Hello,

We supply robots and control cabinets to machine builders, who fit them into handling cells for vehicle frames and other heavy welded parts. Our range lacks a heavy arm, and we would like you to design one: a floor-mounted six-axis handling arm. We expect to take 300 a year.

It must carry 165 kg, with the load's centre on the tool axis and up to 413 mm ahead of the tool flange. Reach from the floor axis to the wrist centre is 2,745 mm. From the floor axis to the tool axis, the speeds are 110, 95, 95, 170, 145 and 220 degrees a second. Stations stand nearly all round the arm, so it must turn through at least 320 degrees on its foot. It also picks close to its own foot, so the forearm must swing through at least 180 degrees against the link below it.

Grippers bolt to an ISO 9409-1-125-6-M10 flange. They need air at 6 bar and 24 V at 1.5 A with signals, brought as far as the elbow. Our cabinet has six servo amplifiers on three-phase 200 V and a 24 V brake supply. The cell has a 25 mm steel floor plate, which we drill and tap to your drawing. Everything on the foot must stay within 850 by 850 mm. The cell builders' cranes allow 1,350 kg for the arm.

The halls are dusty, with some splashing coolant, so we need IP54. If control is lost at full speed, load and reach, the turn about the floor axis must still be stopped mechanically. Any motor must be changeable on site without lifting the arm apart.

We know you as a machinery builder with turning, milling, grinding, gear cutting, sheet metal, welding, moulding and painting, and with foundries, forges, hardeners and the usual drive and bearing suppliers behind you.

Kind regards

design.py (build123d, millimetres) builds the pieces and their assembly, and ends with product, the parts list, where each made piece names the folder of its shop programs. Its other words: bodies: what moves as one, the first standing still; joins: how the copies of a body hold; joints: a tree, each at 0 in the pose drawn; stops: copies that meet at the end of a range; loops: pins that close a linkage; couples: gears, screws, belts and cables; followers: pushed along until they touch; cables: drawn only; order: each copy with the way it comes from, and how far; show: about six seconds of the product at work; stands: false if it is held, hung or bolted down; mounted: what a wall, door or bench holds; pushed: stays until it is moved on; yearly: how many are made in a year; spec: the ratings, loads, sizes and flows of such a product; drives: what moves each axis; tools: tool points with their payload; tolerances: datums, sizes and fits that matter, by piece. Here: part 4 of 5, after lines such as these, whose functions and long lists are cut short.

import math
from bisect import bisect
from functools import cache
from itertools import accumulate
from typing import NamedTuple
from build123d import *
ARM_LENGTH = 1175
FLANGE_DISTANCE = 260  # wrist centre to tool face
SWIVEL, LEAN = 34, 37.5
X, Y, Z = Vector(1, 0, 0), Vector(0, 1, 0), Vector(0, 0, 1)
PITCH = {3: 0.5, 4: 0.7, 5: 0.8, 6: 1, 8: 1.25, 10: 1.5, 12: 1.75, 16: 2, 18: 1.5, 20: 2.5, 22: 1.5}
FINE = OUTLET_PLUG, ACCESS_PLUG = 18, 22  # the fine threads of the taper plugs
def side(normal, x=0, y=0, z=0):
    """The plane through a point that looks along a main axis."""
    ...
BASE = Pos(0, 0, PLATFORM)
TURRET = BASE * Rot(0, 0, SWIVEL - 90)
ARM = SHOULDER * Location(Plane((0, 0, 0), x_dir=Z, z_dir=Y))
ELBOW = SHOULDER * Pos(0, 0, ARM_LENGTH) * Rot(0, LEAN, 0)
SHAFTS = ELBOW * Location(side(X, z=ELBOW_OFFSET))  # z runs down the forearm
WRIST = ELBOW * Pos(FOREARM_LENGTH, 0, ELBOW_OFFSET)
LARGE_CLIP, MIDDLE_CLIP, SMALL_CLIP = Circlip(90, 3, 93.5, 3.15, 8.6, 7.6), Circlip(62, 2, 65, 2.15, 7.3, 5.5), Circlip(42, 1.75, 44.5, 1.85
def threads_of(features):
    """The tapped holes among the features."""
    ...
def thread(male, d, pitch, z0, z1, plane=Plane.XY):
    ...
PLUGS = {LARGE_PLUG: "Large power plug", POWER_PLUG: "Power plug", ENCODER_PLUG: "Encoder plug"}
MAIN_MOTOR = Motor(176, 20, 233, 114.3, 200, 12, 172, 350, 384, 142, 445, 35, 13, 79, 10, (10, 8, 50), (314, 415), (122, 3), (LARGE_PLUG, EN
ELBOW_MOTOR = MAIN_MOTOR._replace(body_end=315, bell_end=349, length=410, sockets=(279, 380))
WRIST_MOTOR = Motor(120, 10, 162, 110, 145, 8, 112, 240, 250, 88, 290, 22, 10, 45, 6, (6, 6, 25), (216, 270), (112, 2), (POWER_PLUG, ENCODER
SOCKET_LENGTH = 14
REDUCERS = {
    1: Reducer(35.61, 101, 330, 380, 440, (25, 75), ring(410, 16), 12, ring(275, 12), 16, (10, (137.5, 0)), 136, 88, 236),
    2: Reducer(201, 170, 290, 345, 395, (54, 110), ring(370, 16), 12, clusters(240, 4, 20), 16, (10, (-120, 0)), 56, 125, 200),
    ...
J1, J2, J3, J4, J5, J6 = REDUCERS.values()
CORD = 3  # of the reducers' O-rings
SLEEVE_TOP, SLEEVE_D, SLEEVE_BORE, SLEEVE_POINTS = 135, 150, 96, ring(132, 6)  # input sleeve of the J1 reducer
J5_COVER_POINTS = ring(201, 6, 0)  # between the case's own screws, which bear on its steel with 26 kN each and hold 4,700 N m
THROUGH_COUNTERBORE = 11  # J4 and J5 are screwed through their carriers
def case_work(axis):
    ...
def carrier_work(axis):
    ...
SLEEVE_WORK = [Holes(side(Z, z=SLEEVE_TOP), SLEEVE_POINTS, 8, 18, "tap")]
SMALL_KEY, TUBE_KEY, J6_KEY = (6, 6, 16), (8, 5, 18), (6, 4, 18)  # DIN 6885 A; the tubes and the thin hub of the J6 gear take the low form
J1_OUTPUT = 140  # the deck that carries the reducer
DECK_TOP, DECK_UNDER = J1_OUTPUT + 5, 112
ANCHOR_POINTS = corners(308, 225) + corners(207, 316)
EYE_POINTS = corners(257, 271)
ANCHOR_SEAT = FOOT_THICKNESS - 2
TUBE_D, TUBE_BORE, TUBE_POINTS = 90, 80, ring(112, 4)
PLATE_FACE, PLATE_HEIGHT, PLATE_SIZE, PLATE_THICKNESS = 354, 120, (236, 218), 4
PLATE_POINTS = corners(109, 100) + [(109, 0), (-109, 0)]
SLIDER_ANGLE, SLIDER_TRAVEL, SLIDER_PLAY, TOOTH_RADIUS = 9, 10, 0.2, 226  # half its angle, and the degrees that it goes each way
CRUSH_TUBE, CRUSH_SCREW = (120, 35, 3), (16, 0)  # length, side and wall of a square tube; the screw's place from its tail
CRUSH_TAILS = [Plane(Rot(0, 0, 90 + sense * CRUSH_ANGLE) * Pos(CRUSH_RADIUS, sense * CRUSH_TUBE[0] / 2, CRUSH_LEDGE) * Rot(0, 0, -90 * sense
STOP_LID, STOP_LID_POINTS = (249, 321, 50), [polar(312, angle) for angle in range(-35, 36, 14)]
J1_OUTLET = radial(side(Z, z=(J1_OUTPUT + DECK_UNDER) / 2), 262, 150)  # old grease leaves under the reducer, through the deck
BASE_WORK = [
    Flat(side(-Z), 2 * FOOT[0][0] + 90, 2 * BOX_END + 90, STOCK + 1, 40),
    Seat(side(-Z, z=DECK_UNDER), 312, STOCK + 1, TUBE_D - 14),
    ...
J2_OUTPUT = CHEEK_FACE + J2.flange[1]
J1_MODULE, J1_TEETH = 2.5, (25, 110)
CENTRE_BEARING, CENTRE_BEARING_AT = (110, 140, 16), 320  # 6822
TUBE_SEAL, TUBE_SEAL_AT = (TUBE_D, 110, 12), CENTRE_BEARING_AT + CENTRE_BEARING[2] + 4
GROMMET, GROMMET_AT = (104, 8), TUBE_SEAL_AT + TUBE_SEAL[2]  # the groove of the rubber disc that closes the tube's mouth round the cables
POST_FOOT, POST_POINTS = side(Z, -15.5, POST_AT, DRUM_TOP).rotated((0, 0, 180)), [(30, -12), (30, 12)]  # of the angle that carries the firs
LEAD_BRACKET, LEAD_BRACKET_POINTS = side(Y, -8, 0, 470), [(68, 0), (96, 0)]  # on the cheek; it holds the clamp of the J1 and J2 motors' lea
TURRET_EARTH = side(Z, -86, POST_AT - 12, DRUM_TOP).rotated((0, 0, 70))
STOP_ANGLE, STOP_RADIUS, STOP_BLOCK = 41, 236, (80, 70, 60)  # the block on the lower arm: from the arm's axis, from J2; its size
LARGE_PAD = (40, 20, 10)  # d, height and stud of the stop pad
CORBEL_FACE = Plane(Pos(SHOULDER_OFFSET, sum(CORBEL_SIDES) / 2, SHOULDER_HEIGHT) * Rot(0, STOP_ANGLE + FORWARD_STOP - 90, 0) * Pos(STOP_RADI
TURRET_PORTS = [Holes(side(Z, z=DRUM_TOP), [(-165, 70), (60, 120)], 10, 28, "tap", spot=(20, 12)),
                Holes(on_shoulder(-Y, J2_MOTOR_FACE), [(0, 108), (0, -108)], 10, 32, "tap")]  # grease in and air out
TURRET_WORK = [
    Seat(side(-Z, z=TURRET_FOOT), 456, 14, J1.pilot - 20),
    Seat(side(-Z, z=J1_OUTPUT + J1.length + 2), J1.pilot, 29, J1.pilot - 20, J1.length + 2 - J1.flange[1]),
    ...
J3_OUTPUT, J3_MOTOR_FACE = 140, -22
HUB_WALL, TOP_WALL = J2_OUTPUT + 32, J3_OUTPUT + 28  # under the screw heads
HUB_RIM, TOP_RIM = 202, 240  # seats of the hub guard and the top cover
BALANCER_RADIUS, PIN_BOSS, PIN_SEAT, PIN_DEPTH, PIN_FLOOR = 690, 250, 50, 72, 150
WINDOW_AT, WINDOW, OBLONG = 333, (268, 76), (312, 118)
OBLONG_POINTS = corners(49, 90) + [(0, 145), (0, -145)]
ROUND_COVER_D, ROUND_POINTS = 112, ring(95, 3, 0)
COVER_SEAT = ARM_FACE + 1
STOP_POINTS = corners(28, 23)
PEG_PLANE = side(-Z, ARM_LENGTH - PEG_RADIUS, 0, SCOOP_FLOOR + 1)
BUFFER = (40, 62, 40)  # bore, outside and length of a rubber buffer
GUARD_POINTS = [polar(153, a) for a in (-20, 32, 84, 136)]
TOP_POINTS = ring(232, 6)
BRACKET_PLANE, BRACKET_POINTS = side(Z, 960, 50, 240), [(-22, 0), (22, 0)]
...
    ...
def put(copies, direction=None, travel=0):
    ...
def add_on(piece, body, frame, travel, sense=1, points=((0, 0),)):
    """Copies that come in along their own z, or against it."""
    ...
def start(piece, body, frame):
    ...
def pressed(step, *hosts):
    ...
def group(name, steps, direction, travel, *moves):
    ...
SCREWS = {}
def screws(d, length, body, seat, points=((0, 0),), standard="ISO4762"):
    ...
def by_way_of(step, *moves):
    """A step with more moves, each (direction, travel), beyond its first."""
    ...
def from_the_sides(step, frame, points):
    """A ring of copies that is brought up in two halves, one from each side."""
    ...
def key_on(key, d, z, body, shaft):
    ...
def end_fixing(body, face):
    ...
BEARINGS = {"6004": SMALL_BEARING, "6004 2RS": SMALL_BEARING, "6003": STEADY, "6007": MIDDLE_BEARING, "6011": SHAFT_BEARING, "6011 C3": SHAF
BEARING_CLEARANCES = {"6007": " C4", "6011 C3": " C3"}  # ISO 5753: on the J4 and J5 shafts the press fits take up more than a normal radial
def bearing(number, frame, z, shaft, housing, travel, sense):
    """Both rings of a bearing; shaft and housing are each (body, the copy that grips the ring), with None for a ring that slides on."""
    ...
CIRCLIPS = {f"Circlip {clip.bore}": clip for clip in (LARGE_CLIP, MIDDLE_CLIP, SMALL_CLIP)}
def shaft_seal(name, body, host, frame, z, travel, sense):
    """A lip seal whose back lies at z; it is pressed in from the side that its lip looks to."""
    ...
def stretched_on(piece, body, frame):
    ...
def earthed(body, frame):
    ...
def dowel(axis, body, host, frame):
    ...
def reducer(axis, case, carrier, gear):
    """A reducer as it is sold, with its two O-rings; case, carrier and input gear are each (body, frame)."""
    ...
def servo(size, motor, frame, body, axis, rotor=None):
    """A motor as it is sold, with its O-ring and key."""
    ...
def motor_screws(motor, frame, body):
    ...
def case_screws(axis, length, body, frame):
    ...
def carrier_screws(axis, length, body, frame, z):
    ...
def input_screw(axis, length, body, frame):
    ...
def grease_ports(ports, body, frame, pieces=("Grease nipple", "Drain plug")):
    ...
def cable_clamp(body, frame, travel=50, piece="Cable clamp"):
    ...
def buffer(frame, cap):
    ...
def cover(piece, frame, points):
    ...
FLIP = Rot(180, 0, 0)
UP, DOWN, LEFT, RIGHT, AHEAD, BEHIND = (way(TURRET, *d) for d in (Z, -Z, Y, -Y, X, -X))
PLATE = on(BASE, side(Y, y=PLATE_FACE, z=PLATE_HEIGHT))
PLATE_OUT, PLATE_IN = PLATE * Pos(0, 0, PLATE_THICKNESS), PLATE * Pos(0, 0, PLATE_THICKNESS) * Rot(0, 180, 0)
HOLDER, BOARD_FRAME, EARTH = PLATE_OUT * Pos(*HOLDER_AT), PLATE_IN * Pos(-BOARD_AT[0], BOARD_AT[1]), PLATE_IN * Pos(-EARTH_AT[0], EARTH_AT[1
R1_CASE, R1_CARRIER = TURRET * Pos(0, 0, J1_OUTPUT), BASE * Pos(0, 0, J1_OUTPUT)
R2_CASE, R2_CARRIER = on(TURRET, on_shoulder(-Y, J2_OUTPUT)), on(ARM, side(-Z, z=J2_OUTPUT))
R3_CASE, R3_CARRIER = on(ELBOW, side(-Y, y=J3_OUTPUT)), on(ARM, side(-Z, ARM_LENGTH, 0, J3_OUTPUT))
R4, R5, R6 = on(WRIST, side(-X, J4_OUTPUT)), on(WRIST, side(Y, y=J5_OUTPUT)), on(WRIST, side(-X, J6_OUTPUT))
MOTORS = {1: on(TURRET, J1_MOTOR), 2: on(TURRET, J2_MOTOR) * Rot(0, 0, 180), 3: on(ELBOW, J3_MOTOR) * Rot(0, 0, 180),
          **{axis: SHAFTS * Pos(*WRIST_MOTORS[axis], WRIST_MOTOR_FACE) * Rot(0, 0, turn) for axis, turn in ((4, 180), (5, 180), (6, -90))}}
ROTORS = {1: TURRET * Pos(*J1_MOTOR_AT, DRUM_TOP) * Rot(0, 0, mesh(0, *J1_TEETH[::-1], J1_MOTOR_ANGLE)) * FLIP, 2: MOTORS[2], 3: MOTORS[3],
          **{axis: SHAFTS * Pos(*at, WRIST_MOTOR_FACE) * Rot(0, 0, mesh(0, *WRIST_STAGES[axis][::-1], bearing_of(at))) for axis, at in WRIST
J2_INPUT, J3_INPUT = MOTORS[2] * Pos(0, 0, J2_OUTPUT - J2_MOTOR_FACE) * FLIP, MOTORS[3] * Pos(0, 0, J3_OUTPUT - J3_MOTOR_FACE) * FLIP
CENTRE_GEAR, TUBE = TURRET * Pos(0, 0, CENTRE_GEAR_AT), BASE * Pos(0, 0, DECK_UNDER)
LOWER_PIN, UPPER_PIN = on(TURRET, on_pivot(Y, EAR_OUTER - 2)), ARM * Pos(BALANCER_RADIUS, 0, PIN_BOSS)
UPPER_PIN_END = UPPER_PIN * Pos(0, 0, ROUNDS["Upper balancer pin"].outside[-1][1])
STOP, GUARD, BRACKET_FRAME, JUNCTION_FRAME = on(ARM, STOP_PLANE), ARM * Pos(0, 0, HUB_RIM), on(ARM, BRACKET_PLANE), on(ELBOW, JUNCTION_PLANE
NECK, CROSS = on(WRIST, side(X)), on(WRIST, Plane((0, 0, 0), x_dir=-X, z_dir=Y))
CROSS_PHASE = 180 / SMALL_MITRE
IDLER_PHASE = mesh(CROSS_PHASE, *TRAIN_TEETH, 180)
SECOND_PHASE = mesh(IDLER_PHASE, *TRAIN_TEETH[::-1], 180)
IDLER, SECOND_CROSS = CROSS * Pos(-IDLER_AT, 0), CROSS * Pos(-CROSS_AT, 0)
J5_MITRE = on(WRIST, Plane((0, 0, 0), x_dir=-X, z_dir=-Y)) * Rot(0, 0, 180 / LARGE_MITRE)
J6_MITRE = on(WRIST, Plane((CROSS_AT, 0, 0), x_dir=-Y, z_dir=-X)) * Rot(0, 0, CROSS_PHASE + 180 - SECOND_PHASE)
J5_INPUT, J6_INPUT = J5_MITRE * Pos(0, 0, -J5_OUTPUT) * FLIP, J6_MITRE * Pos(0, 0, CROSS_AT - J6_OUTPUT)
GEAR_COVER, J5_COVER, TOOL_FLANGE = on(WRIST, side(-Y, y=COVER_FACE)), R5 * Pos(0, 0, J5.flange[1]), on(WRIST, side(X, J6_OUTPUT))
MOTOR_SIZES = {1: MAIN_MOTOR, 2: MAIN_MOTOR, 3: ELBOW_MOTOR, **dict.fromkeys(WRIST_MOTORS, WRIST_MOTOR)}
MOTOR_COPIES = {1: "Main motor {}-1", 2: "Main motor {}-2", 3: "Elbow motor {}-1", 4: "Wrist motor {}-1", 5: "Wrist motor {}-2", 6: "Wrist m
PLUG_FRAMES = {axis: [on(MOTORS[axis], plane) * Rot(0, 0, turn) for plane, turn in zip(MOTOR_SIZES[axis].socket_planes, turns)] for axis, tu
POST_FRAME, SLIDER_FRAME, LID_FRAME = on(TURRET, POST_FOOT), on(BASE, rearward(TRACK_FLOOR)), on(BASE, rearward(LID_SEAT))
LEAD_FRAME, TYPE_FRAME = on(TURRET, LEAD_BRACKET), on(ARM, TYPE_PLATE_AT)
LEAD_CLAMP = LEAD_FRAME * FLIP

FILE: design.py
def shoulder_steps():
    """Base, turret and lower arm with J1, J2 and the balancer."""
    pinion_end = ROTORS[1] * Pos(0, 0, J1_PINION_TEETH.z1)
    return [
        start("Base", "base", BASE),
        add_on("Eyebolt", "base", BASE * Pos(0, 0, ANCHOR_SEAT), 30, points=EYE_POINTS[::3]),
        add_on("Eyebolt", "base", BASE * Pos(0, 0, ANCHOR_SEAT) * Rot(0, 0, 90), 30, points=[(v, -u) for u, v in EYE_POINTS[1:3]]),
        dowel(1, "base", "Base-1", R1_CARRIER),
        add_on("Outlet plug", "base", on(BASE, J1_OUTLET), 15),
        add_on("Stop slider", "stop slider", SLIDER_FRAME, 55),
        *[step for tail in CRUSH_TAILS for step in (add_on("Crush tube", "base", on(BASE, tail), 50),
                                                    {**screws(6, 12, "base", on(BASE, tail.offset(CRUSH_TUBE[2])), [CRUSH_SCREW]), "travel": 60})],
        add_on("Stop lid", "base", LID_FRAME, 15),
        screws(6, 16, "base", LID_FRAME * Pos(0, 0, BRACKET_THICKNESS), STOP_LID_POINTS, "ISO7380"),
        *group("turret", [
            start("Turret", "turret", TURRET),
            pressed(add_on("Tube seal", "turret", TURRET * Pos(0, 0, TUBE_SEAL_AT), 150, -1), "Turret-1"),
            *group("J1 reducer", [
                *reducer(1, ("turret", R1_CASE), ("base", R1_CARRIER), ("J1 sleeve", R1_CASE)),
                add_on("Centre gear", "J1 sleeve", CENTRE_GEAR, 20),
                screws(8, 40, "J1 sleeve", CENTRE_GEAR * Pos(0, 0, CENTRE_SCREW_SEAT), SLEEVE_POINTS),
                bearing("6822", TURRET, CENTRE_BEARING_AT, ("J1 sleeve", "Centre gear-1"), ("turret", None), 20, 1)], DOWN, 150),
            case_screws(1, 70, "turret", R1_CASE)], UP, 130),
        carrier_screws(1, 55, "base", R1_CARRIER, DECK_UNDER - J1_OUTPUT),
        *group("cable tube", [start("Cable tube", "base", TUBE), stretched_on("Thin O-ring", "base", TUBE * Pos(0, 0, TUBE_RING_AT))], DOWN, 380),
        screws(6, 16, "base", on(TUBE, ROUNDS["Cable tube"].work[0].plane), TUBE_POINTS),
        *group("J1 motor", [
            *servo("Main", MAIN_MOTOR, MOTORS[1], "turret", 1, ROTORS[1]),
            add_on("J1 pinion", "J1 rotor", ROTORS[1], 70),
            add_on("Large end washer", "J1 rotor", pinion_end, 10),
            screws(10, 30, "J1 rotor", pinion_end * Pos(0, 0, LARGE_WASHER))], UP, 120),
        motor_screws(MAIN_MOTOR, MOTORS[1], "turret"),
        *group("J2 reducer", reducer(2, ("turret", R2_CASE), ("lower arm", R2_CARRIER), ("J2 rotor", J2_INPUT)), LEFT, 100),
        by_way_of({**case_screws(2, 60, "turret", R2_CASE), "travel": 135}, (UP, 500)),
        *grease_ports(TURRET_PORTS, "turret", TURRET),
        *group("J2 motor", servo("Main", MAIN_MOTOR, MOTORS[2], "turret", 2), RIGHT, 230),
        motor_screws(MAIN_MOTOR, MOTORS[2], "turret"),
        input_screw(2, 30, "J2 rotor", J2_INPUT),
        add_on("Large stop pad", "turret", on(TURRET, CORBEL_FACE), 20),
        *group("lead bracket", [start("Lead bracket", "turret", LEAD_FRAME), *cable_clamp("turret", LEAD_CLAMP, piece="Lead clamp")], LEFT, 50),
        screws(6, 16, "turret", LEAD_FRAME * Pos(0, 0, BRACKET_THICKNESS), LEAD_BRACKET_POINTS),
        *group("clamp post", [start("Clamp post", "turret", POST_FRAME), *cable_clamp("turret", on(POST_FRAME, POST_CLAMP))], UP, 20),
        screws(6, 16, "turret", POST_FRAME * Pos(0, 0, POST[2]), POST_POINTS),
        *earthed("turret", on(TURRET, TURRET_EARTH)),
        *group("lower arm", [
            start("Lower arm", "lower arm", ARM),
            dowel(2, "lower arm", "Lower arm-1", R2_CARRIER),
            dowel(3, "lower arm", "Lower arm-1", R3_CARRIER),
            *[add_on("Access plug", "lower arm", on(ARM, hole.plane.offset(-1)), 15) for hole in ACCESS_HOLES],
            add_on("Upper balancer pin", "lower arm", UPPER_PIN, PIN_DEPTH + 5),
            {**screws(16, 55, "lower arm", on(ARM, side(-Z, BALANCER_RADIUS, 0, PIN_FLOOR))), "travel": 140},
            add_on("Stop block", "lower arm", STOP, 20),
            screws(12, 65, "lower arm", STOP * Pos(0, 0, STOP_SCREW_SEAT), STOP_POINTS),
            *buffer(STOP * Pos(0, 0, STOP_BLOCK[2]), "Buffer cap"),
            *buffer(on(ARM, PEG_PLANE), "Black buffer cap"),
            *grease_ports(ARM_OUTLETS, "lower arm", ARM, ["Drain plug"]),
            *earthed("lower arm", on(ARM, ARM_EARTH)),
            *cable_clamp("lower arm", on(ARM, MID_CLAMP), 130),
            screws(8, 10, "lower arm", on(ARM, BLANKED_HOLES.plane), BLANKED_HOLES.points, "ISO7380"),
            add_on("Type plate", "lower arm", TYPE_FRAME, 10),
            screws(3, 6, "lower arm", TYPE_FRAME * Pos(0, 0, TYPE_PLATE[2]), TYPE_PLATE_POINTS, "ISO7045"),
            *cover("Window cover", on(ARM, side(-Z, WINDOW_AT, 0, COVER_SEAT)), OBLONG_POINTS),
            *cover("Pin cover", on(ARM, side(-Z, BALANCER_RADIUS, 0, COVER_SEAT)), ROUND_POINTS)], LEFT, 30.5, (UP, 30), (LEFT, 400)),
        carrier_screws(2, 60, "lower arm", R2_CARRIER, J2_OUTPUT - HUB_WALL),
        *cable_clamp("lower arm", on(ARM, HUB_CLAMP)),
        add_on("Hub guard", "lower arm", GUARD, 20),
        screws(6, 20, "lower arm", GUARD * Pos(0, 0, GUARD_SEAT), GUARD_POINTS),
        {**put(fit("Balancer cylinder", "balancer cylinder", BALANCER) + fit("Balancer rod", "balancer rod", BALANCER * Pos(0, 0, BALANCER_LENGTH)), LEFT, 120),
         "turn": {"at": list(UPPER_PIN.position), "axis": LEFT, "angle": -12}},
        add_on("Lower balancer pin", "turret", LOWER_PIN, 150),
        screws(6, 16, "turret", LOWER_PIN * Pos(0, 0, PIN_FLANGE), LOWER_PIN_POINTS),
        add_on("Large end washer", "lower arm", UPPER_PIN_END, 10),
        screws(10, 25, "lower arm", UPPER_PIN_END * Pos(0, 0, LARGE_WASHER)),
    ]


def forearm_steps():
    """The three nested shafts, from the rear; a circlip holds the bearing of each, and a seal lies behind it. Each gear is pressed on cold, with its shaft backed at the front end."""
    j4, j5, j6 = (SHAFTS * Pos(0, 0, z) for z in (J4_SHAFT_AT, J5_SHAFT_AT, J6_SHAFT_AT))
    return [
        start("Forearm", "elbow", SHAFTS),
        stretched_on("Forearm O-ring", "elbow", SHAFTS * Pos(0, 0, sum(SPIGOT_GROOVE[1:]) / 2)),
        *group("J4 shaft", [
            start("J4 shaft", "J4 shaft", j4),
            bearing("6011 C3", SHAFTS, SHAFT_BEARING_AT, ("J4 shaft", "J4 shaft-1"), ("elbow", "Forearm-1"), 45, -1),
            key_on(TUBE_KEY, J4_JOURNAL, REAR_KEY, "J4 shaft", j4)], BEHIND, 860),
        add_on("Circlip 90", "elbow", SHAFTS * Pos(0, 0, SHAFT_BEARING_AT), 35, -1),
        bearing("6011 C3", SHAFTS, FRONT_BEARING_AT, ("J4 shaft", "J4 shaft-1"), ("elbow", None), 70, 1),
        shaft_seal("J4 gear seal", "elbow", "Forearm-1", SHAFTS, SHAFT_BEARING_AT - LARGE_CLIP.thickness, 35, -1),
        pressed(add_on("J4 gear", "J4 shaft", SHAFTS * Pos(0, 0, J4_GEAR_AT), 35, -1), "J4 shaft-1"),
        *group("J5 shaft", [
            start("J5 shaft", "J5 shaft", j5),
            bearing("6007", SHAFTS, MIDDLE_BEARING_AT, ("J5 shaft", "J5 shaft-1"), ("J4 shaft", "J4 gear-1"), 40, -1),
            key_on(TUBE_KEY, J5_JOURNAL, REAR_KEY, "J5 shaft", j5)], BEHIND, 1000),
        add_on("Circlip 62", "J4 shaft", SHAFTS * Pos(0, 0, MIDDLE_BEARING_AT), 30, -1),
        shaft_seal("J5 gear seal", "J4 shaft", "J4 gear-1", SHAFTS, MIDDLE_BEARING_AT - MIDDLE_CLIP.thickness, 30, -1),
        pressed(add_on("J5 gear", "J5 shaft", SHAFTS * Pos(0, 0, J5_GEAR_AT), 30, -1), "J5 shaft-1"),
        *group("J6 shaft", [
            start("J6 shaft", "J6 shaft", j6),
            bearing("6004 2RS", SHAFTS, SMALL_BEARING_AT, ("J6 shaft", None), ("J5 shaft", "J5 gear-1"), 45, -1),
            key_on(J6_KEY, JOURNAL, REAR_KEY, "J6 shaft", j6)], BEHIND, 1010),
        add_on("Circlip 42", "J5 shaft", SHAFTS * Pos(0, 0, SMALL_BEARING_AT), 35, -1),
        shaft_seal("J6 gear seal", "J5 shaft", "J5 gear-1", SHAFTS, SMALL_BEARING_AT - SMALL_CLIP.thickness, 35, -1),
        pressed(add_on("J6 gear", "J6 shaft", SHAFTS * Pos(0, 0, J6_GEAR_AT), 35, -1), "J6 shaft-1"),
        *end_fixing("J6 shaft", SHAFTS * Pos(0, 0, J6_GEAR_AT) * FLIP),
    ]


def cross_shaft(number, housing, frame, phase):
    """A cross shaft in its cartridge, and its spur gear."""
    body, shaft = f"cross shaft {number}", frame * Rot(0, 0, phase)
    seats = (body, None), (housing, f"Cartridge-{number}")
    return [
        *group(body, [
            start("Cross shaft", body, shaft),
            add_on("Small shim", body, frame * Pos(0, 0, INNER_BEARING_AT + SMALL_BEARING[2]), 80, -1),
            bearing("6004", frame, INNER_BEARING_AT, *seats, 80, -1),
            add_on("Cross spacer", body, frame, 70, -1),
            add_on("Cartridge", housing, frame, 80, -1),
            bearing("6004", frame, OUTER_BEARING_AT, *seats, 35, -1)], RIGHT, 90),
        screws(6, 40, housing, on(frame, ROUNDS["Cartridge"].work[0].plane), CARTRIDGE_POINTS),
        key_on(SMALL_KEY, JOURNAL, MITRES["Cross shaft"][1].work[0].plane.origin.Z, body, shaft),
        pressed(add_on("Spur gear", body, shaft, 25, -1), f"Cross shaft-{number}"),
        *end_fixing(body, shaft * Pos(0, 0, SPUR_FACE[0]) * FLIP),
    ]


def mitre_drive(axis, case, carrier, frame, mitre, gear):
    """A wrist reducer with the mitre gear in its input."""
    name, body = f"J{axis} mitre gear", f"J{axis} input"
    return [*reducer(axis, (case, frame), (carrier, frame), (body, gear)),
            *group(name, [start(name, body, mitre), add_on("Small shim", body, mitre * Pos(0, 0, MITRES[name][1].outside[0][1] + STUB), STUB + 5, -1)], way(mitre), STUB + 15),
            input_screw(axis, 20, body, gear)]


def wrist_steps():
    idler_end = IDLER * Pos(0, 0, IDLER_BEARING_AT) * FLIP
    return [
        start("Wrist body", "wrist", WRIST),
        *group("mitre shafts", [
            start("J5 mitre shaft", "J5 shaft", NECK),
            bearing("6003", NECK, STEADY_AT, ("J6 shaft", None), ("J5 shaft", "J5 mitre shaft-1"), 135, 1),
            shaft_seal("J6 mitre seal", "J5 shaft", "J5 mitre shaft-1", NECK, J6_SEAL_AT, 60, 1),
            add_on("Large shim", "J5 shaft", NECK * Pos(0, 0, NECK_BEARINGS), 160, -1),
            *[bearing("6011", NECK, NECK_BEARINGS - k * SHAFT_BEARING[2], ("J5 shaft", None), ("wrist", None), 160, -1) for k in (1, 2)],
            add_on("Locknut KM11", "J5 shaft", NECK * Pos(0, 0, LARGE_NUT_AT), 120, -1),
            *group("J6 mitre shaft", [
                start("J6 mitre shaft", "J6 shaft", NECK),
                add_on("Small shim", "J6 shaft", NECK * Pos(0, 0, NESTED_BEARINGS), 200, -1),
                *[bearing("6004 2RS", NECK, NESTED_BEARINGS - k * SMALL_BEARING[2], ("J6 shaft", None), ("J5 shaft", "J5 mitre shaft-1"), 200, -1) for k in (1, 2)],
                add_on("Locknut KM4", "J6 shaft", NECK * Pos(0, 0, SMALL_NUT_AT), 170, -1)], AHEAD, 210)], BEHIND, 240),
        *group("bearing spacer", [
            start("Bearing spacer", "wrist", NECK),
            stretched_on("Thin O-ring", "wrist", NECK * Pos(0, 0, SPACER_RING_AT)),
            shaft_seal("J5 mitre seal", "wrist", "Bearing spacer-1", NECK, J5_SEAL_AT, 40, 1)], BEHIND, 160),
        dowel(4, "wrist", "Wrist body-1", R4),
        *group("J4 reducer", reducer(4, ("elbow", R4), ("wrist", R4), ("J4 shaft", R4)), BEHIND, 20),
        carrier_screws(4, 100, "wrist", R4, J4.length - THROUGH_COUNTERBORE),
        *group("swing housing", [
            start("Swing housing", "swing", WRIST),
            pressed(add_on("Fork seal", "swing", CROSS * Pos(0, 0, FORK_BEARING_AT + 1), 40, -1), "Swing housing-1"),
            bearing("6916", CROSS, FORK_BEARING_AT - FORK_BEARING[2], ("wrist", None), ("swing", "Swing housing-1"), 30, -1)], AHEAD, 200),
        dowel(5, "wrist", "Wrist body-1", R5),
        *group("J5 reducer", mitre_drive(5, "swing", "wrist", R5, J5_MITRE, J5_INPUT), LEFT, 80),
        carrier_screws(5, 85, "wrist", R5, J5.length - THROUGH_COUNTERBORE),
        case_screws(5, 50, "swing", R5),
        add_on("J5 cover", "swing", J5_COVER, 15),
        screws(5, 20, "swing", J5_COVER * Pos(0, 0, J5_COVER_RIM), J5_COVER_POINTS),
        *grease_ports(ROUNDS["J5 cover"].work[1:], "swing", J5_COVER),
        *grease_ports([SWING_PORT], "swing", WRIST),
        *cross_shaft(1, "wrist", CROSS, CROSS_PHASE),
        *cross_shaft(2, "swing", SECOND_CROSS, SECOND_PHASE),
        *group("idler", [
            start("Idler gear", "idler", IDLER * Rot(0, 0, IDLER_PHASE)),
            bearing("6004", IDLER, IDLER_BEARING_AT, ("swing", None), ("idler", "Idler gear-1"), 20, 1),
            add_on("Idler pin", "swing", IDLER, 20)], RIGHT, 30),
        add_on("End washer", "swing", idler_end, 10),
        screws(6, 40, "swing", idler_end * Pos(0, 0, WASHER_SEAT), standard="ISO10642"),
        add_on("Gear cover", "swing", GEAR_COVER, 30),
        screws(5, 16, "swing", GEAR_COVER * Pos(0, 0, GEAR_COVER_RIM), COVER_POINTS),
        add_on("Drain plug", "swing", on(GEAR_COVER, GEAR_COVER_WORK[2].plane), 10, points=[OUTLET_AT]),
        *group("J6 reducer", mitre_drive(6, "swing", "flange", R6, J6_MITRE, J6_INPUT), AHEAD, 70),
        case_screws(6, 40, "swing", R6),
        *group("tool flange", [start("Tool flange", "flange", TOOL_FLANGE), dowel(6, "flange", "Tool flange-1", R6)], AHEAD, 20),
        carrier_screws(6, 25, "flange", R6, 9 - TOOL_FLANGE_THICKNESS),
    ]

def flange_screws(length, plane, points):
    """Screws through a flange of the forearm, on hardened washers that keep the pressure on the aluminium near 200 MPa."""
    seat = on(SHAFTS, plane)
    steps = add_on("Hard washer", "elbow", seat, length, points=points), screws(10, length, "elbow", seat * Pos(0, 0, HARD_WASHER[2]), points)
    return [half for step in steps for half in from_the_sides(step, SHAFTS, points)]


def pinion_steps(axis):
    """A wrist motor's pinion. One with a bearing takes it on the bench, over its end washer; the screw then goes in through the bearing."""
    pinion, rotor, frame = f"J{axis} pinion", f"J{axis} rotor", ROTORS[axis]
    washer, screw = end_fixing(rotor, frame * Pos(0, 0, PINION_END))
    if axis not in PIN_SEATS:
        return [add_on(pinion, rotor, frame, 40), washer, screw]
    seat = GEARS[pinion].teeth.z1 - SMALL_BEARING[2]
    bench = [start(pinion, rotor, frame), {**washer, "travel": 45}, bearing("6004 2RS", frame, seat, ("elbow", None), (rotor, f"{pinion}-1"), 15, 1)]
    return [*group(pinion, bench, way(frame), 40), {**screw, "travel": 60}]


def elbow_steps():
    """Elbow housing, forearm, wrist and the four upper motors."""
    steps = [
        *group("elbow", [
            start("Elbow housing", "elbow", ELBOW),
            *group("J3 reducer", reducer(3, ("elbow", R3_CASE), ("lower arm", R3_CARRIER), ("J3 rotor", J3_INPUT)), LEFT, 150),
            case_screws(3, 55, "elbow", R3_CASE),
            *grease_ports(ELBOW_PORTS[:1], "elbow", ELBOW),
            *grease_ports([ELBOW_PORTS[1], OIL_PORTS], "elbow", ELBOW, ["Drain plug"] * 2),
            *[pressed(add_on("Pinion pin", "elbow", on(ELBOW, on_forearm(-X, *at)), 120), "Elbow housing-1") for at in PIN_SEATS.values()],
            *group("J3 motor", servo("Elbow", ELBOW_MOTOR, MOTORS[3], "elbow", 3), RIGHT, 100),
            motor_screws(ELBOW_MOTOR, MOTORS[3], "elbow"),
            input_screw(3, 30, "J3 rotor", J3_INPUT),
            pressed(add_on("Dowel 6x16", "elbow", SHAFTS * Pos(0, 0, GEAR_CASE_FRONT - 9), 16, points=[FOREARM_DOWEL]), "Elbow housing-1"),
            *cable_clamp("elbow", on(ELBOW, ELBOW_CLAMP))], RIGHT, 120),
        carrier_screws(3, 55, "lower arm", R3_CARRIER, J3_OUTPUT - TOP_WALL),
        *cover("Top cover", ARM * Pos(ARM_LENGTH, 0, TOP_RIM), TOP_POINTS),
        *group("forearm", forearm_steps(), AHEAD, 110),
        *flange_screws(35, side(Z, z=REAR_FLANGE), FOREARM_POINTS),
        *group("wrist", wrist_steps(), AHEAD, 180),
        *flange_screws(50, side(-Z, z=FRONT_FLANGE), J4.case_points),
    ]
    for axis in WRIST_MOTORS:
        motor = [*servo("Wrist", WRIST_MOTOR, MOTORS[axis], "elbow", axis, ROTORS[axis]), *pinion_steps(axis)]
        steps += [*group(f"J{axis} motor", motor, BEHIND, 120), motor_screws(WRIST_MOTOR, MOTORS[axis], "elbow")]
    return steps


def plugs(axis):
    return [add_on(PLUGS[plug], "turret" if axis < 3 else "elbow", frame, SOCKET_LENGTH) for plug, frame in zip(MOTOR_SIZES[axis].plugs, PLUG_FRAMES[axis])]


def harness_steps():
    return [
        add_on("Cable bracket", "lower arm", BRACKET_FRAME, 10),
        screws(6, 16, "lower arm", BRACKET_FRAME * Pos(0, 0, BRACKET_THICKNESS), BRACKET_POINTS),
        *cable_clamp("lower arm", on(BRACKET_FRAME, BRACKET_CLAMP)),
        add_on("Harness junction", "elbow", JUNCTION_FRAME, 20),
        screws(5, 12, "elbow", JUNCTION_FRAME * Pos(0, 0, 6), JUNCTION_POINTS),
        pressed(stretched_on("Grommet", "turret", TURRET * Pos(0, 0, GROMMET_AT)), "Turret-1"),
        *[by_way_of(step, (RIGHT, 400)) for step in plugs(1)],
        *[step for axis in range(2, 7) for step in plugs(axis)],
        *group("connector plate", [
            start("Connector plate", "base", PLATE),
            pressed(add_on("Earth stud", "base", EARTH, 20, -1), "Connector plate-1"),
            add_on("Ring terminal", "base", EARTH * Pos(0, 0, PLATE_THICKNESS), 15),
            add_on("Earth nut", "base", EARTH * Pos(0, 0, PLATE_THICKNESS + 1), 15),
            pressed(add_on("Standoff", "base", BOARD_FRAME, 12, -1, BOARD_POINTS), "Connector plate-1"),
            add_on("Battery board", "base", BOARD_FRAME * Pos(0, 0, STANDOFF), 10),
            screws(3, 6, "base", BOARD_FRAME * Pos(0, 0, STANDOFF + BOARD[2]), BOARD_POINTS, "ISO7045"),
            *[add_on(f"{name} {part}", "base", PLATE_OUT * Pos(*at), 55) for name, at in SOCKETS.items() for part in ("socket", "insert")],
            add_on("Air union", "base", PLATE_OUT * Pos(*AIR_AT), 35),
            add_on("Union nut", "base", PLATE * Pos(*AIR_AT) * FLIP, 30),
            add_on("Cell holder", "base", HOLDER, 50),
            screws(4, 8, "base", PLATE_OUT * Pos(0, 0, SOCKET_FLANGE), [p for at in SOCKETS.values() for p in moved(SOCKET_POINTS, at)]),
            screws(4, 8, "base", HOLDER * Pos(0, 0, 3), HOLDER_POINTS)], way(PLATE), 60),
        screws(6, 12, "base", PLATE_OUT, PLATE_POINTS),
        add_on("Cell", "base", HOLDER * Pos(0, 0, CELL_FLOOR), 55),
        add_on("Cell cap", "base", HOLDER, 12),
        *from_the_sides(add_on("Anchor washer", "base", BASE * Pos(0, 0, ANCHOR_SEAT), 80, points=ANCHOR_POINTS), BASE, ANCHOR_POINTS),
        *from_the_sides({**screws(20, 60, "base", BASE * Pos(0, 0, ANCHOR_SEAT + 3), ANCHOR_POINTS, "ISO4017"), "travel": 125}, BASE, ANCHOR_POINTS),
    ]


ORDER = shoulder_steps() + elbow_steps() + harness_steps()

# ---------------------------------------------------------------- harness

# Rails, all from the controller's cabinet, which is left out with its breakers, through the three sockets of the base:
#   three-phase 200 V from six servo amplifiers, each with its earth core:
#     J1 27 A (68 A peak, to be limited to 43 A) on 70 A contacts and J2 38 A (114 A peak) on pairs of them, in the main power socket; leads of 4 and 6 mm2, 150 A plugs
#     J3 31 A (78 A peak) on pairs of 40 A contacts in the power socket; 6 mm2 in the trunk, 150 A plug
#     J4 16 A (40 A peak), J5 15 A (37 A peak) and J6 11 A (27 A peak) on 40 A contacts in the power socket; 2.5 mm2 in the trunk, 46 A plugs
#   24 V, 6 A from the brake supply: one switched output for each brake, on the 16 A contacts and two cores in that motor's power lead
#   5 V, 1 A from the amplifiers for the six encoders and winding sensors; 3.6 V, 0.3 mA from the cell, by the battery board, for their turn counters
#   24 V, 1.5 A and ten inputs and outputs for the gripper, in the signal trunk, and its air at 6 bar, in the hose beside it, to the junction on the elbow
# J1 and J2 have a power and an encoder lead of their own. J3 to J6 share a power and a signal trunk as far as the junction.
# The stop buttons are on the cabinet and the pendant: they open the amplifiers' contactors and cut the brake supply, so that the brakes close.
# The base is earthed by the stud on the connector plate, each link with a motor by that motor's earth core, and the lower arm by a lead across J2.
# All are torsion cables for +-360 degrees a metre, with 90 C insulation. They lie loose in the tube of J1, and twist between the sockets' grips and the grommet, over 0.6 m or more.
# The harness is threaded from the elbow down, with the contact modules on its cores. A braided sleeve guards it inside the arm


def via(body, frame, *points):
    """Points (x, y, z) of a frame, each with the way that the cable runs there."""
    return [[body, list((frame * Pos(*p[:3])).position), way(frame, *Vector(*p[3:]).normalized())] for p in points]


def cable(d, *runs):
    return {"d": d, "finish": "black rubber", "through": [point for run in runs for point in run]}


def to_plug(axis, signal):
    d, _, height, _ = MOTOR_SIZES[axis].plugs[signal]
    return via("turret" if axis < 3 else "elbow", PLUG_FRAMES[axis][signal], (d, 0, height, -1, 0, 0))


def at_socket(name, u, sense=-1):
    return via("base", PLATE_OUT * Pos(*SOCKETS[name]), (u, 0, -20, 0, 0, sense))


def at_terminal(body, frame, sense):
    return via(body, frame, (16, 0, 2.9, sense, 0, 0))


def up_the_tube(line, *under_the_deck):
    """Under the deck and up through J1, in the line's lane."""
    return via("base", BASE, *under_the_deck) + via("base", TURRET, (*LANES[line], J1_OUTPUT + 10, *Z)) + via("turret", TURRET, (*LANES[line], GROMMET_AT - 2, *Z))


def abreast(line, body, frame, *stations):
    """One of the three lines that share the clamps. A station is a point of the power trunk, the way that it runs, and the side on which the other two lie."""
    u, height = (here - power for here, power in zip(CLAMP_HOLES[line], CLAMP_HOLES[0]))
    points = []
    for station in stations:
        at, along, beside = (Vector(*station[k:k + 3]) for k in (0, 3, 6))
        across = along.cross(beside).normalized()
        points.append((*(at + along.cross(across).normalized() * u + across * height), *along))
    return via(body, frame, *points)


def clamped(line, body, frame, sense=1):
    u, height = CLAMP_HOLES[0]
    return abreast(line, body, frame, *[(u, k * sense * CLAMP[1] / 2, height, *(Y * sense), *-X) for k in (-1, 1)])


# The loops at J2 and J3 hang free from clamp to clamp, 60 mm or more longer than the axis needs at the worst end of its range;
# here each point of a loop rides on one link
OVER_THE_DECK = [(3, 28, 410, 0, 1, 1, 0, 1, -1)]
J2_LOOP = [(-23, 205, 429, -0.9, 1, -0.1, -0.1, -0.2, -1), (-112, 248, 445, -1, 0.1, 0.5, -0.4, 0, -1), (-173, 246, 526, -0.2, -0.1, 1.1, -1, 0, -0.2), (-143, 237, 623, 1, -0.1, 1, -0.9, 0, 1), (-6, 223, 651, 0.9, -0.1, -0.3, 0.6, -0.4, 1.1)]
INTO_THE_HUB = [(17, -158, 220, -0.8, 1, 0, 1, 0.7, 0), (-24, -88, 188, -0.2, 1, -0.8, 1.1, 0.2, 0.2)]
UP_THE_ARM = [(88, 89, 163, 0.8, 0.1, 0, -0.4, -0.9, 0.3)]
OUT_OF_THE_ARM = [(520, -24, 151, 1, -0.6, -0.1, -0.6, -1, 0), (669, -72, 155, 1.1, -0.1, 0, 0, -1, -0.1), (835, 36, 227, 0.8, 1, 0.9, 0.5, -1, 0.1), (908, 95, 267, 1, 0.7, 0.1, 0.7, -1, 0.1)]
J3_LOOP = [(327, 356, 104, 0.1, 1, 0.6, -1, -0.4, 0.8), (216, 485, 180, -1, 0.2, 0.1, 0, -0.7, 1), (56, 404, 166, -0.4, -0.9, -0.2, -0.3, -0.1, 1), (78, 228, 159, 0.3, -0.8, 0.3, -1, 0, 0.9)]
ARCH = [(87, 117, 389, -0.3, -0.9, 1, -1.1, 0.5, 0.4), (60, 17, 422, -0.2, -1, -0.2, -1, 0.4, 0)]


def trunk(line, *start):
    """From the tube's mouth to the junction, through five clamps."""
    return cable(TRUNKS[line], *start, abreast(line, "turret", TURRET, *OVER_THE_DECK), clamped(line, "turret", on(POST_FRAME, POST_CLAMP), -1), abreast(line, "turret", TURRET, *J2_LOOP),
                 abreast(line, "lower arm", ARM, *INTO_THE_HUB), clamped(line, "lower arm", on(ARM, HUB_CLAMP), -1),
                 abreast(line, "lower arm", ARM, *UP_THE_ARM), clamped(line, "lower arm", on(ARM, MID_CLAMP)),
                 abreast(line, "lower arm", ARM, *OUT_OF_THE_ARM), clamped(line, "lower arm", on(BRACKET_FRAME, BRACKET_CLAMP), -1),
                 abreast(line, "lower arm", ELBOW, *J3_LOOP[:2]), abreast(line, "elbow", ELBOW, *J3_LOOP[2:]), clamped(line, "elbow", on(ELBOW, ELBOW_CLAMP), -1),
                 abreast(line, "elbow", ELBOW, *ARCH), abreast(line, "elbow", JUNCTION_FRAME, (-10, JUNCTION[2] / 2, 19, -0.5, -1, -0.3, *-X)))


def motor_lead(lead, socket, under_the_deck, *beyond):
    """From the base through the grommet and the clamp over it to a plug of J1 or J2."""
    u, height = LEAD_CLAMP_HOLES[lead]
    return cable(MOTOR_LEADS[lead], socket, up_the_tube(len(TRUNKS) + lead, *under_the_deck), via("turret", LEAD_CLAMP, *[(u, k * CLAMP[1] / 2, height, *Y) for k in (-1, 1)]),
                 via("turret", TURRET, *beyond), to_plug(1 + lead // 2, lead % 2))


def from_junction(x, *points):
    """A lead that leaves the junction on its right side."""
    return via("elbow", JUNCTION_FRAME, (x, -JUNCTION[2] / 2, 18, 0, -1, 0)) + via("elbow", ELBOW, *points)


def from_junction_back(y, *points):
    return via("elbow", JUNCTION_FRAME, (JUNCTION[0], y, 12, -1, 0, 0)) + via("elbow", ELBOW, *points)


CABLES = [
    # power trunk, signal trunk and air hose
    trunk(0, at_socket("Power", 26), up_the_tube(0, (4, 104, 42, 0, -1.1, 0.1), (4, 25, 80, 0, -0.9, 1))),
    trunk(1, at_socket("Signal", 32), up_the_tube(1, (6, 290, 142, 0.1, 0, -1), (23, 237, 62, 0, -1, -0.6), (31, 52, 48, -0.1, -1, 0.9))),
    trunk(2, via("base", PLATE_OUT, (*AIR_AT, -30, *-Z)), up_the_tube(2, (45, 55, 31, -0.3, -1, 0.5))),
    # power and encoder leads of J1 and J2
    motor_lead(0, at_socket("Main power", -34), [(-56, 238, 85, 0.1, -1, -0.3), (-42, 67, 48, 0.3, -0.9, 0.2)], (-12, -56, 556, 0.2, -1, 0.8)),
    motor_lead(1, at_socket("Signal", 14), [(-12, 293, 140, 0, -0.3, -1), (-11, 239, 90, 0, -1, -0.1), (-5, 59, 86, 0, -1, 0.3)], (-22, -13, 720, 0, -0.2, 1)),
    motor_lead(2, at_socket("Main power", -4), [(-28, 235, 77, 0, -1, -0.4), (-20, 71, 40, 0.1, -0.9, 0.1)],
               (16, -84, 542, 0, -1, 0), (10, -148, 484, -0.1, -0.3, -1), (2, -222, 412, 0, -1, -0.3), (54, -321, 395, 0.7, -1, 0), (145, -431, 438, 0.5, -1, 1), (173, -475, 536, 0.1, 0.1, 1)),
    motor_lead(3, at_socket("Signal", -20), [(-46, 292, 141, 0, -0.3, -1), (-40, 238, 97, 0.1, -1, -0.1), (-21, 58, 76, 0.2, -1, 0.2)],
               (-34, -42, 522, 0, -1, 0.3), (-20, -205, 610, 0.1, -0.5, 1), (-6, -272, 752, 0.4, -1, 0.9), (118, -400, 793, 0.8, -1, 0.1), (196, -500, 769, 0.4, -0.5, -1)),
    # power and encoder leads of J3 to J6
    cable(17, from_junction(-22, (38, -247, 322, 0.4, -0.5, -1), (74, -264, 204, -0.2, 0.4, -1), (-110, -169, 61, -0.9, -1, -0.5)), to_plug(3, 0)),
    cable(7, from_junction(-38, (-8, -216, 316, -0.1, -0.3, -1), (-27, -240, 164, -0.2, -0.6, -1), (-60, -313, 91, -0.6, -1, -0.4)), to_plug(3, 1)),
    cable(13, from_junction(-50, (-22, -219, 309, -0.2, -0.2, -1)), to_plug(4, 0)),
    cable(6, from_junction(-62, (-42, -194, 319, -0.3, 0, -1), (-189, -200, 230, -1, 0, -0.1)), to_plug(4, 1)),
    cable(13, from_junction(-74, (-62, -217, 335, -0.9, -0.8, -1)), to_plug(5, 0)),
    cable(6, from_junction_back(-24, (-200, -180, 355, -1, -0.5, -0.2)), to_plug(5, 1)),
    cable(13, from_junction_back(18, (-240, -72, 354, -1, 0.3, -0.2), (-337, -45, 246, 0, 0.2, -1), (-280, -11, 176, 1, 0.4, -0.1)), to_plug(6, 0)),
    cable(6, from_junction_back(4, (-239, -87, 350, -1, 0.3, -0.2), (-311, -40, 265, 0, 0.4, -1)), to_plug(6, 1)),
    # cell to battery board, battery board to the signal socket, earth stud to the power socket, turret to lower arm
    cable(3, via("base", HOLDER, (0, 0, CELL_FLOOR - 4, *-Z)), via("base", PLATE, (72, 13, -70, 0, -1, 0)), via("base", BOARD_FRAME, (0, 17, STANDOFF + BOARD[2] + 6, *-Z))),
    cable(5, via("base", BOARD_FRAME, (0, -15, STANDOFF + BOARD[2] + 6, *Z)), via("base", PLATE, (45, -56, -50, -1, -0.5, 0)), at_socket("Signal", 44, 1)),
    cable(5, at_terminal("base", EARTH * Pos(0, 0, PLATE_THICKNESS), 1), via("base", PLATE, (27, 17, -33, -0.4, 0.4, -1), (21, 42, -49, -0.3, 1, 0)), at_socket("Power", 44, 1)),
    cable(5, at_terminal("turret", on(TURRET, TURRET_EARTH), 1), via("turret", TURRET, (-56, 160, 427, -0.8, 1, 0.9), (-92, 197, 463, -1, 0.6, 1), (-142, 232, 548, 0.1, 0, 1), (-48, 232, 612, 1, 0, 0)),
          via("lower arm", ARM, (-52, -160, 214, -0.3, 1, 0), (-64, -52, 184, 0, 1, -0.6)), at_terminal("lower arm", on(ARM, ARM_EARTH), -1)),
]

# ---------------------------------------------------------------- pieces

WHITE, BLUE, BLACK, DARK = "#efeee6 paint", "#1c3b9c paint", "#141414 paint", "#3a3a3a paint"
IRON, ALUMINIUM, GEAR_STEEL, ALLOY, C45, MILD = "ductile iron", "aluminium A356", "case-hardening steel 16MnCr5", "alloy steel 42CrMo4", "steel C45", "mild steel S235"
MADE = {
    "Base": (IRON, BLUE, BASE_WORK), "Turret": (IRON, WHITE, TURRET_WORK), "Lower arm": (IRON, WHITE, ARM_WORK + ARM_SIDE_HOLES), "Elbow housing": (IRON, WHITE, ELBOW_WORK),
    "Forearm": (ALUMINIUM, WHITE, FOREARM_WORK), "Wrist body": (IRON, WHITE, WRIST_WORK), "Swing housing": (IRON, WHITE, SWING_WORK),
    "Gear cover": (ALUMINIUM, WHITE, GEAR_COVER_WORK), "Hub guard": (ALUMINIUM, "#8d8d8a paint", GUARD_WORK),
    **{name: (GEAR_STEEL, "steel", gear.blank.work) for name, gear in GEARS.items()},
    **{name: (GEAR_STEEL, "steel", blank.work) for name, (_, blank) in MITRES.items()},
    **{name: (material, finish, ROUNDS[name].work) for material, finish, names in (
        (ALLOY, "steel", ("J4 shaft", "J5 shaft", "J6 shaft")), (ALLOY, "blackened steel", ("Lower balancer pin", "Upper balancer pin", "Tool flange")),
        (C45, "steel", ("Cartridge", "Idler pin", "Pinion pin")), (C45, "blackened steel", ("End washer", "Large end washer")), (ALLOY, "#cdbb62 zinc steel", ("Buffer cap",)), (ALLOY, "#262626 zinc steel", ("Black buffer cap",)),
        (MILD, "steel", ("Bearing spacer", "Cross spacer")), (MILD, "blackened steel", ("Cable tube",)), ("aluminium 6061-T6", WHITE, ("J5 cover",))) for name in names},
    "Stop block": (C45, "#cdbb62 zinc steel", STOP_BLOCK_WORK), "Stop slider": (C45, "blackened steel", []), "Crush tube": (MILD, "zinc steel", CRUSH_WORK), "Stop lid": (MILD, "zinc steel", []),
    "Clamp post": (MILD, "zinc steel", POST_WORK), "Lead bracket": (MILD, "zinc steel", LEAD_CLAMP_TAPS), "Type plate": ("stainless steel 304", "stainless steel", []),
    "Window cover": ("steel DC01", DARK, []), "Pin cover": ("steel DC01", DARK, []), "Top cover": ("steel DC01", WHITE, []),
    "Cable bracket": (MILD, BLACK, BRACKET_TAPS), "Connector plate": (MILD, "zinc steel", PLATE_TAPS), "Grommet": ("rubber NBR", "black rubber", []), "Battery board": ("FR4", "green", []),
}
NUT_THREADS = {name: [thread(True, d, pitch, at - width - 2, at - 0.5)] for name, (d, pitch, _, width), at in (("J5 mitre shaft", LARGE_NUT, LARGE_NUT_AT), ("J6 mitre shaft", SMALL_NUT, SMALL_NUT_AT))}


def unit(name, finish, grams, threads=(), material="steel"):
    return {"bought": name, "finish": finish, "material": material, "grams": grams, **({"threads": list(threads)} if threads else {})}


def motor_pieces(size, motor, name, grams):
    sockets = [thread(True, d, pitch, 2, SOCKET_LENGTH, plane) for plane, (d, pitch, *_) in zip(motor.socket_planes, motor.plugs)]
    parts = (("housing", BLACK, sockets), ("stator", "copper", ()), ("rotor", "steel", threads_of(motor.work)), ("brake", "blackened steel", ()), ("encoder", "black plastic", ()))
    return {**{f"{size} motor {part}": unit(name, finish, g, threads) for (part, finish, threads), g in zip(parts, grams)}, f"{size} motor O-ring": {"bought": "ORING {}x{}".format(*motor.o_ring)}}


def reducer_pieces(axis, torque, *grams):
    name = f"cycloidal reducer {REDUCERS[axis].ratio}:1, {torque} Nm, with main bearings and lip seal" + {2: ", for a tilting moment of 15 kNm, 30 in an emergency stop", 4: ", closed and greased for life"}.get(axis, "")
    parts = (("case", WHITE, case_work(axis)), ("carrier", "steel", carrier_work(axis)), ("input", "steel", SLEEVE_WORK if axis == 1 else []))
    return {**{f"J{axis} reducer {part}": unit(name, finish, g, threads_of(work)) for (part, finish, work), g in zip(parts, grams)},
            f"J{axis} reducer O-ring": {"bought": f"ORING {REDUCERS[axis].pilot - 5}x{CORD}"}, f"J{axis} face O-ring": {"bought": f"ORING {REDUCERS[axis].face_ring}x{CORD}"}}


def bearing_pieces(number, grams):
    name = f"BEARING {number}" if number == "6004" else "deep-groove ball bearing {}-2RS{}, {} x {} x {}".format(number[:4], BEARING_CLEARANCES.get(number, ""), *BEARINGS[number])
    return {f"Bearing {number} {ring_name} ring": unit(name, "steel", round(share * grams)) for ring_name, share in (("inner", 0.35), ("outer", 0.65))}


# Each axis is rated by the weaker of its reducer and its motor, geared at 80%. Held still, the rated load asks 4,530 N m of J3 and 1,135 of J4 and J5 at most.
RATINGS = {1: (3136, 7840, 110), 2: (5620, 15500, 95), 3: (4900, 12250, 95), 4: (1370, 3425, 170), 5: (1225, 3060, 145), 6: (600, 1500, 220)}  # rated and peak N m, degrees a second
BALANCER_NAME, HOLDER_NAME = "gas spring balancer, 27 kN out and 32 kN in, stroke 215, with charging valve and plain bearing eyes", "panel cell holder for one AA cell, with screw cap"
PIECES = {
    **{name: {"folder": name.lower().replace(" ", "_"), "material": material, "finish": finish, "threads": threads_of(work) + NUT_THREADS.get(name, [])} for name, (material, finish, work) in MADE.items()},
    **motor_pieces("Main", MAIN_MOTOR, "AC servo motor 200 V 5.5 kW, 35 Nm at 1500 rpm, 3200 rpm at most, with oil seal, 24 V brake of 70 Nm and absolute encoder", (9000, 15000, 9500, 4000, 500)),
    **motor_pieces("Elbow", ELBOW_MOTOR, "AC servo motor 200 V 5 kW, 31.8 Nm at 1500 rpm, 3200 rpm at most, with oil seal, 24 V brake and absolute encoder", (8300, 13300, 8600, 3000, 500)),
    **motor_pieces("Wrist", WRIST_MOTOR, "AC servo motor 200 V 3 kW, 14.3 Nm at 2000 rpm, 3500 rpm at most, with oil seal, 24 V brake and absolute encoder", (2800, 4700, 2600, 1200, 200)),
    **{name: piece for row in ((1, 3136, 28000, 46000, 6000), (2, 7000, 32000, 67000, 3000), (3, 4900, 18000, 33000, 2000), (4, 1370, 12700, 12400, 1400), (5, 1225, 5000, 8600, 400), (6, 600, 3600, 5100, 300))
       for name, piece in reducer_pieces(*row).items()},
    **{name: piece for number, grams in {"6004": 69, "6004 2RS": 69, "6003": 39, "6007": 155, "6011": 385, "6011 C3": 385, "6822": 500, "6916": 380}.items() for name, piece in bearing_pieces(number, grams).items()},
    # Cap screws are of class 12.9; screws and nuts go in with threadlocker, and cover joints and plugs with sealant
    **{name: {"bought": "{} M{}x{}".format(*size), "finish": "zinc steel" if size[0] != "ISO4762" else "blackened steel"} for name, size in SCREWS.items()},
    **{"Key {}x{}x{}".format(*key): unit("parallel key DIN 6885 A {}x{}x{}".format(*key), "steel", round(math.prod(key) * 0.0074)) for key in (MAIN_MOTOR.key, WRIST_MOTOR.key, SMALL_KEY, TUBE_KEY, J6_KEY)},
    "Dowel 10x24": unit("hardened diamond locating pin 10 x 24, with press-fit shank", "steel", 11), "Dowel 6x16": unit("hardened diamond locating pin 6 x 16, with press-fit shank", "steel", 3),
    "Anchor washer": {"bought": "ISO7089 M20"}, "Hard washer": {"bought": "ISO7089 M10"},  # 300 HV
    "Earth stud": {"bought": "STUD M6x16"}, "Earth nut": {"bought": "ISO4032 M6"}, "Standoff": {"bought": "STANDOFF M3x10"},
    "Locknut KM11": unit("locknut DIN 981 KM11, M55x2", "steel", 160, [thread(False, *LARGE_NUT[:2], 0, -LARGE_NUT[3])]),
    "Locknut KM4": unit("locknut DIN 981 KM4, M20x1", "steel", 20, [thread(False, *SMALL_NUT[:2], 0, -SMALL_NUT[3])]),

    **{name: {**unit(f"circlip DIN 472 {clip.bore}x{clip.thickness}", "blackened steel", round(clip.bore * clip.thickness * clip.back / 55), material="spring steel"), "flexible": True} for name, clip in CIRCLIPS.items()},
    **{name: unit("radial lip seal {} x {} x {}".format(*size), "black rubber", round((size[1] ** 2 - size[0] ** 2) * size[2] / 800), material="rubber FKM") for name, size in SEALS.items()},
    "Thin O-ring": {"bought": "ORING {}x{}".format(*THIN_RING)}, "Forearm O-ring": {"bought": f"ORING {FOREARM_PILOT - 5}x{CORD}"},
    "Small shim": unit("shim ring DIN 988 20x28x0.5", "steel", 1), "Large shim": unit("shim ring DIN 988 55x68x0.5", "steel", 5),
    "Large stop pad": unit("polyurethane stop buffer {} x {} on a steel plate with M{} stud".format(*LARGE_PAD), "black rubber", 60, [thread(True, LARGE_PAD[2], PITCH[LARGE_PAD[2]], 0, -1.5 * LARGE_PAD[2])], "TPU"),
    "Air union": unit("bulkhead air union M16x1.5 with coupling nipple and hose barb, 10 bar", "brass", 55, [thread(True, *AIR_THREAD, 0, -16)], "brass C360"), "Union nut": {"bought": "ISO4035 M16x1.5"},
    "Outlet plug": unit("taper screw plug DIN 906 M18x1.5", "zinc steel", 16, [thread(True, OUTLET_PLUG, PITCH[OUTLET_PLUG], 0, -10)]),
    "Access plug": unit("taper screw plug DIN 906 M22x1.5", "zinc steel", 25, [thread(True, ACCESS_PLUG, PITCH[ACCESS_PLUG], 0, -10)]),
    "Ring terminal": unit("ring terminal DIN 46234 6-6, M6, 6 mm2", "tin", 2, material="copper"),
    "Tube seal": unit("radial lip seal {} x {} x {}".format(*TUBE_SEAL), "black rubber", 60, material="rubber NBR"),
    "Fork seal": unit("radial lip seal {} x {} x {}".format(*FORK_SEAL), "black rubber", 35, material="rubber NBR"),
    "Buffer": unit("hollow rubber buffer {1} x {0} x {2}, 90 Shore A".format(*BUFFER), "black rubber", 100, material="rubber NR"),
    "Eyebolt": unit("eyebolt DIN 580 M16", BLUE, 300, [thread(True, 16, PITCH[16], 0, -27)]),
    "Grease nipple": unit("grease nipple DIN 71412 A M10x1.5", "zinc steel", 10, [thread(True, 10, PITCH[10], 0, -7)]),
    "Drain plug": unit("hexagon screw plug M10x1.5 with sealing ring", "zinc steel", 9, [thread(True, 10, PITCH[10], 0, -7)]),
    "Balancer cylinder": unit(BALANCER_NAME, BLACK, 20000), "Balancer rod": unit(BALANCER_NAME, "chrome", 6000),
    "Cable clamp": unit("split cable clamp block for 28, 14 and 14 mm", "black plastic", 55, material="PP"),
    "Lead clamp": unit("split cable clamp block for 18, 15, 7 and 7 mm", "black plastic", 60, material="PP"),
    "Harness junction": unit("moulded harness junction, 2 trunks to 8 leads, with air coupling and 12-pole M12 tool socket, 24 V 1.5 A", "black plastic", 340, material="PA6"),
    **{name: unit(f"keyed elbow {name.lower()} M{d}, {rating}", BLACK, grams, [thread(False, d, pitch, 2, SOCKET_LENGTH)], "zinc")
       for ((d, pitch, *_), name), rating, grams in zip(PLUGS.items(), ("6 poles, 630 V 150 A", "6 poles, 250 V 46 A", "10 poles, 24 V 3 A"), (620, 180, 60))},
    **{f"{name} {part}": unit(f"bulkhead socket size 24 B with module frame and cable grip, {poles}", finish, grams, material=material)
       for name, poles in zip(SOCKETS, ("16 poles 400 V 40 A and 8 poles 16 A", "10 poles 400 V 70 A and 8 poles 16 A", "72 poles, 50 V 10 A"))
       for part, finish, grams, material in (("socket", "grey paint", 220, "aluminium A380"), ("insert", "grey plastic", 220, "PC V0"))},
    "Cell holder": unit(HOLDER_NAME, "black plastic", 12, [thread(True, HOLDER_D, 1, 3.5, 10)], "PA6"),
    "Cell cap": unit(HOLDER_NAME, "black plastic", 3, [thread(False, HOLDER_D, 1, 3.5, 10)], "PA6"),
    "Cell": {"bought": "CELL AA"},  # a lithium cell of 3.6 V in this size
}

# ---------------------------------------------------------------- motion


def hinge(name, base, moves, frame, travel=None):
    return {"name": name, "type": "hinge", "on": base, "moves": moves, "at": list(frame.position), "axis": way(frame), **({"range": travel} if travel else {})}


def spindle(name, base, frame):
    return hinge(name, base, name, frame)


def geared(follows, drive, ratio, *between):
    return {"follows": follows, "drive": drive, "ratio": ratio, "between": list(between)}


def reduced(follows, axis, sense):
    return {**geared(follows, f"J{axis}", sense * REDUCERS[axis].ratio, f"J{axis} reducer input-1", f"J{axis} reducer carrier-1"), "unit": True}


STROKE = [GAS_ROOM[0] + PISTON[1] + ROD_LENGTH - BALANCER_LENGTH, GAS_ROOM[1] + ROD_LENGTH - BALANCER_LENGTH]
# The balancer pushes the lower arm upright, and takes 6,510 of the 11,190 N m at 80 degrees. In any pose, with no load or the rated one, it leaves J2 5,520 N m at most;
# with its gas 30 K warmer, 5,180. It works 285 beside the middle of the J2 reducer, and tilts that with 8.7 kN m at most, or 14.9 while J1 gives its peak torque at full reach, and 15.8 with the warmer gas; J1's amplifier must therefore be limited to 5,000 N m.
JOINTS = [
    hinge("J1", "base", "turret", R1_CARRIER, [-180 - SWIVEL, 180 - SWIVEL]),
    hinge("J2", "turret", "lower arm", R2_CASE * FLIP, [LEAN - 75, LEAN + 80]),
    hinge("J3", "lower arm", "elbow", R3_CASE, [LEAN - 80, LEAN + 130]),
    hinge("J4", "elbow", "wrist", R4 * FLIP, [-360, 360]),
    hinge("J5", "wrist", "swing", R5, [-130, 130]),
    hinge("J6", "swing", "flange", TOOL_FLANGE, [-360, 360]),
    hinge("balancer pivot", "turret", "balancer cylinder", BALANCER * Rot(-90, 0, 0)),
    {"name": "balancer stroke", "type": "slide", "on": "balancer cylinder", "moves": "balancer rod", "at": list((BALANCER * Pos(0, 0, BARREL[1])).position), "axis": way(BALANCER), "range": STROKE},
    hinge("J1 stop", "base", "stop slider", SLIDER_FRAME * Pos(0, 0, SLIDER_HEIGHT / 2), [-SLIDER_TRAVEL, SLIDER_TRAVEL]),
    spindle("J1 sleeve", "turret", CENTRE_GEAR),
    *[spindle(f"J{axis} rotor", "turret" if axis < 3 else "elbow", frame) for axis, frame in ROTORS.items()],
    # Each nested shaft runs in the one round it and in the wrist, and the first cross shaft in the wrist body; a hinge names one link
    spindle("J4 shaft", "elbow", SHAFTS * Pos(0, 0, SHAFT_BEARING_AT)),
    spindle("J5 shaft", "elbow", NECK * Pos(0, 0, LARGE_NUT_AT)),
    spindle("J6 shaft", "elbow", NECK * Pos(0, 0, SMALL_NUT_AT)),
    spindle("J5 input", "swing", J5_MITRE * Pos(0, 0, -J5_OUTPUT)),
    spindle("cross shaft 1", "swing", CROSS * Pos(0, 0, INNER_BEARING_AT)),
    spindle("idler", "swing", IDLER * Pos(0, 0, IDLER_BEARING_AT)),
    spindle("cross shaft 2", "swing", SECOND_CROSS * Pos(0, 0, INNER_BEARING_AT)),
    spindle("J6 input", "swing", J6_MITRE * Pos(0, 0, CROSS_AT - J6_OUTPUT + J6.length)),
]
# The wrist is a differential: J4 also turns the drives of J5 and J6 by its own angle, and J5 that of J6. The controller makes up for it.
COUPLES = [
    reduced("J1 sleeve", 1, 1),
    geared("J1 rotor", "J1 sleeve", J1_TEETH[1] / J1_TEETH[0], "J1 pinion-1", "Centre gear-1"),
    reduced("J2 rotor", 2, 1),
    reduced("J3 rotor", 3, 1),
    reduced("J4 shaft", 4, -1),
    reduced("J5 input", 5, 1),
    geared("J5 shaft", "J5 input", 1 / J5.ratio - 1, "J5 mitre shaft-1", "J5 mitre gear-1"),
    reduced("J6 input", 6, -1),
    geared("cross shaft 2", "J6 input", -1, "Cross shaft-2", "J6 mitre gear-1"),
    geared("idler", "cross shaft 2", -TRAIN_TEETH[0] / TRAIN_TEETH[1], "Idler gear-1", "Spur gear-2"),
    geared("cross shaft 1", "idler", -TRAIN_TEETH[1] / TRAIN_TEETH[0], "Spur gear-1", "Idler gear-1"),
    geared("J6 shaft", "cross shaft 1", -1, "J6 mitre shaft-1", "Cross shaft-1"),
    *[geared(f"J{axis} rotor", f"J{axis} shaft", -wheel_teeth / pinion_teeth, f"J{axis} pinion-1", f"J{axis} gear-1") for axis, (pinion_teeth, wheel_teeth) in WRIST_STAGES.items()],
]
DRIVES = [{"joint": f"J{axis}", "by": [MOTOR_COPIES[axis].format(part) for part in ("stator", "rotor")], "rated": rated, "peak": peak, "speed": speed, "brake": True,
           **({"with": f"J{axis - 1}"} if axis > 4 else {})} for axis, (rated, peak, speed) in RATINGS.items()]

PAYLOAD, LOAD_AHEAD = 165, 413
LOAD_CENTRE = list((WRIST * Pos(FLANGE_DISTANCE + LOAD_AHEAD, 0, 0)).position)


def behind_plug(frame, plane, point=(0, 0)):
    return list((on(frame, plane) * Pos(*point, -12)).position)


# Grease goes from the turret's nipple down through the J1 gears and reducer to the outlet in the base.
# With the forearm pointing up, 2.3 l of ISO VG 68 oil go into the elbow, three quarters of its room; with the forearm level, it stands at the level plug.
# All three gear pairs then dip, however the forearm points. They run at 13.5 m/s at most.
FLOWS = [{"of": "grease", "bar": 0.3, "bore": 4, "in": behind_plug(TURRET, TURRET_PORTS[0].plane, TURRET_PORTS[0].points[0]), "out": behind_plug(BASE, J1_OUTLET)},
         {"of": "oil", "bar": 0.3, "bore": 4, "in": behind_plug(ELBOW, OIL_PORTS.plane, OIL_PORTS.points[0]), "out": behind_plug(ELBOW, OIL_PORTS.plane, OIL_PORTS.points[1])}]
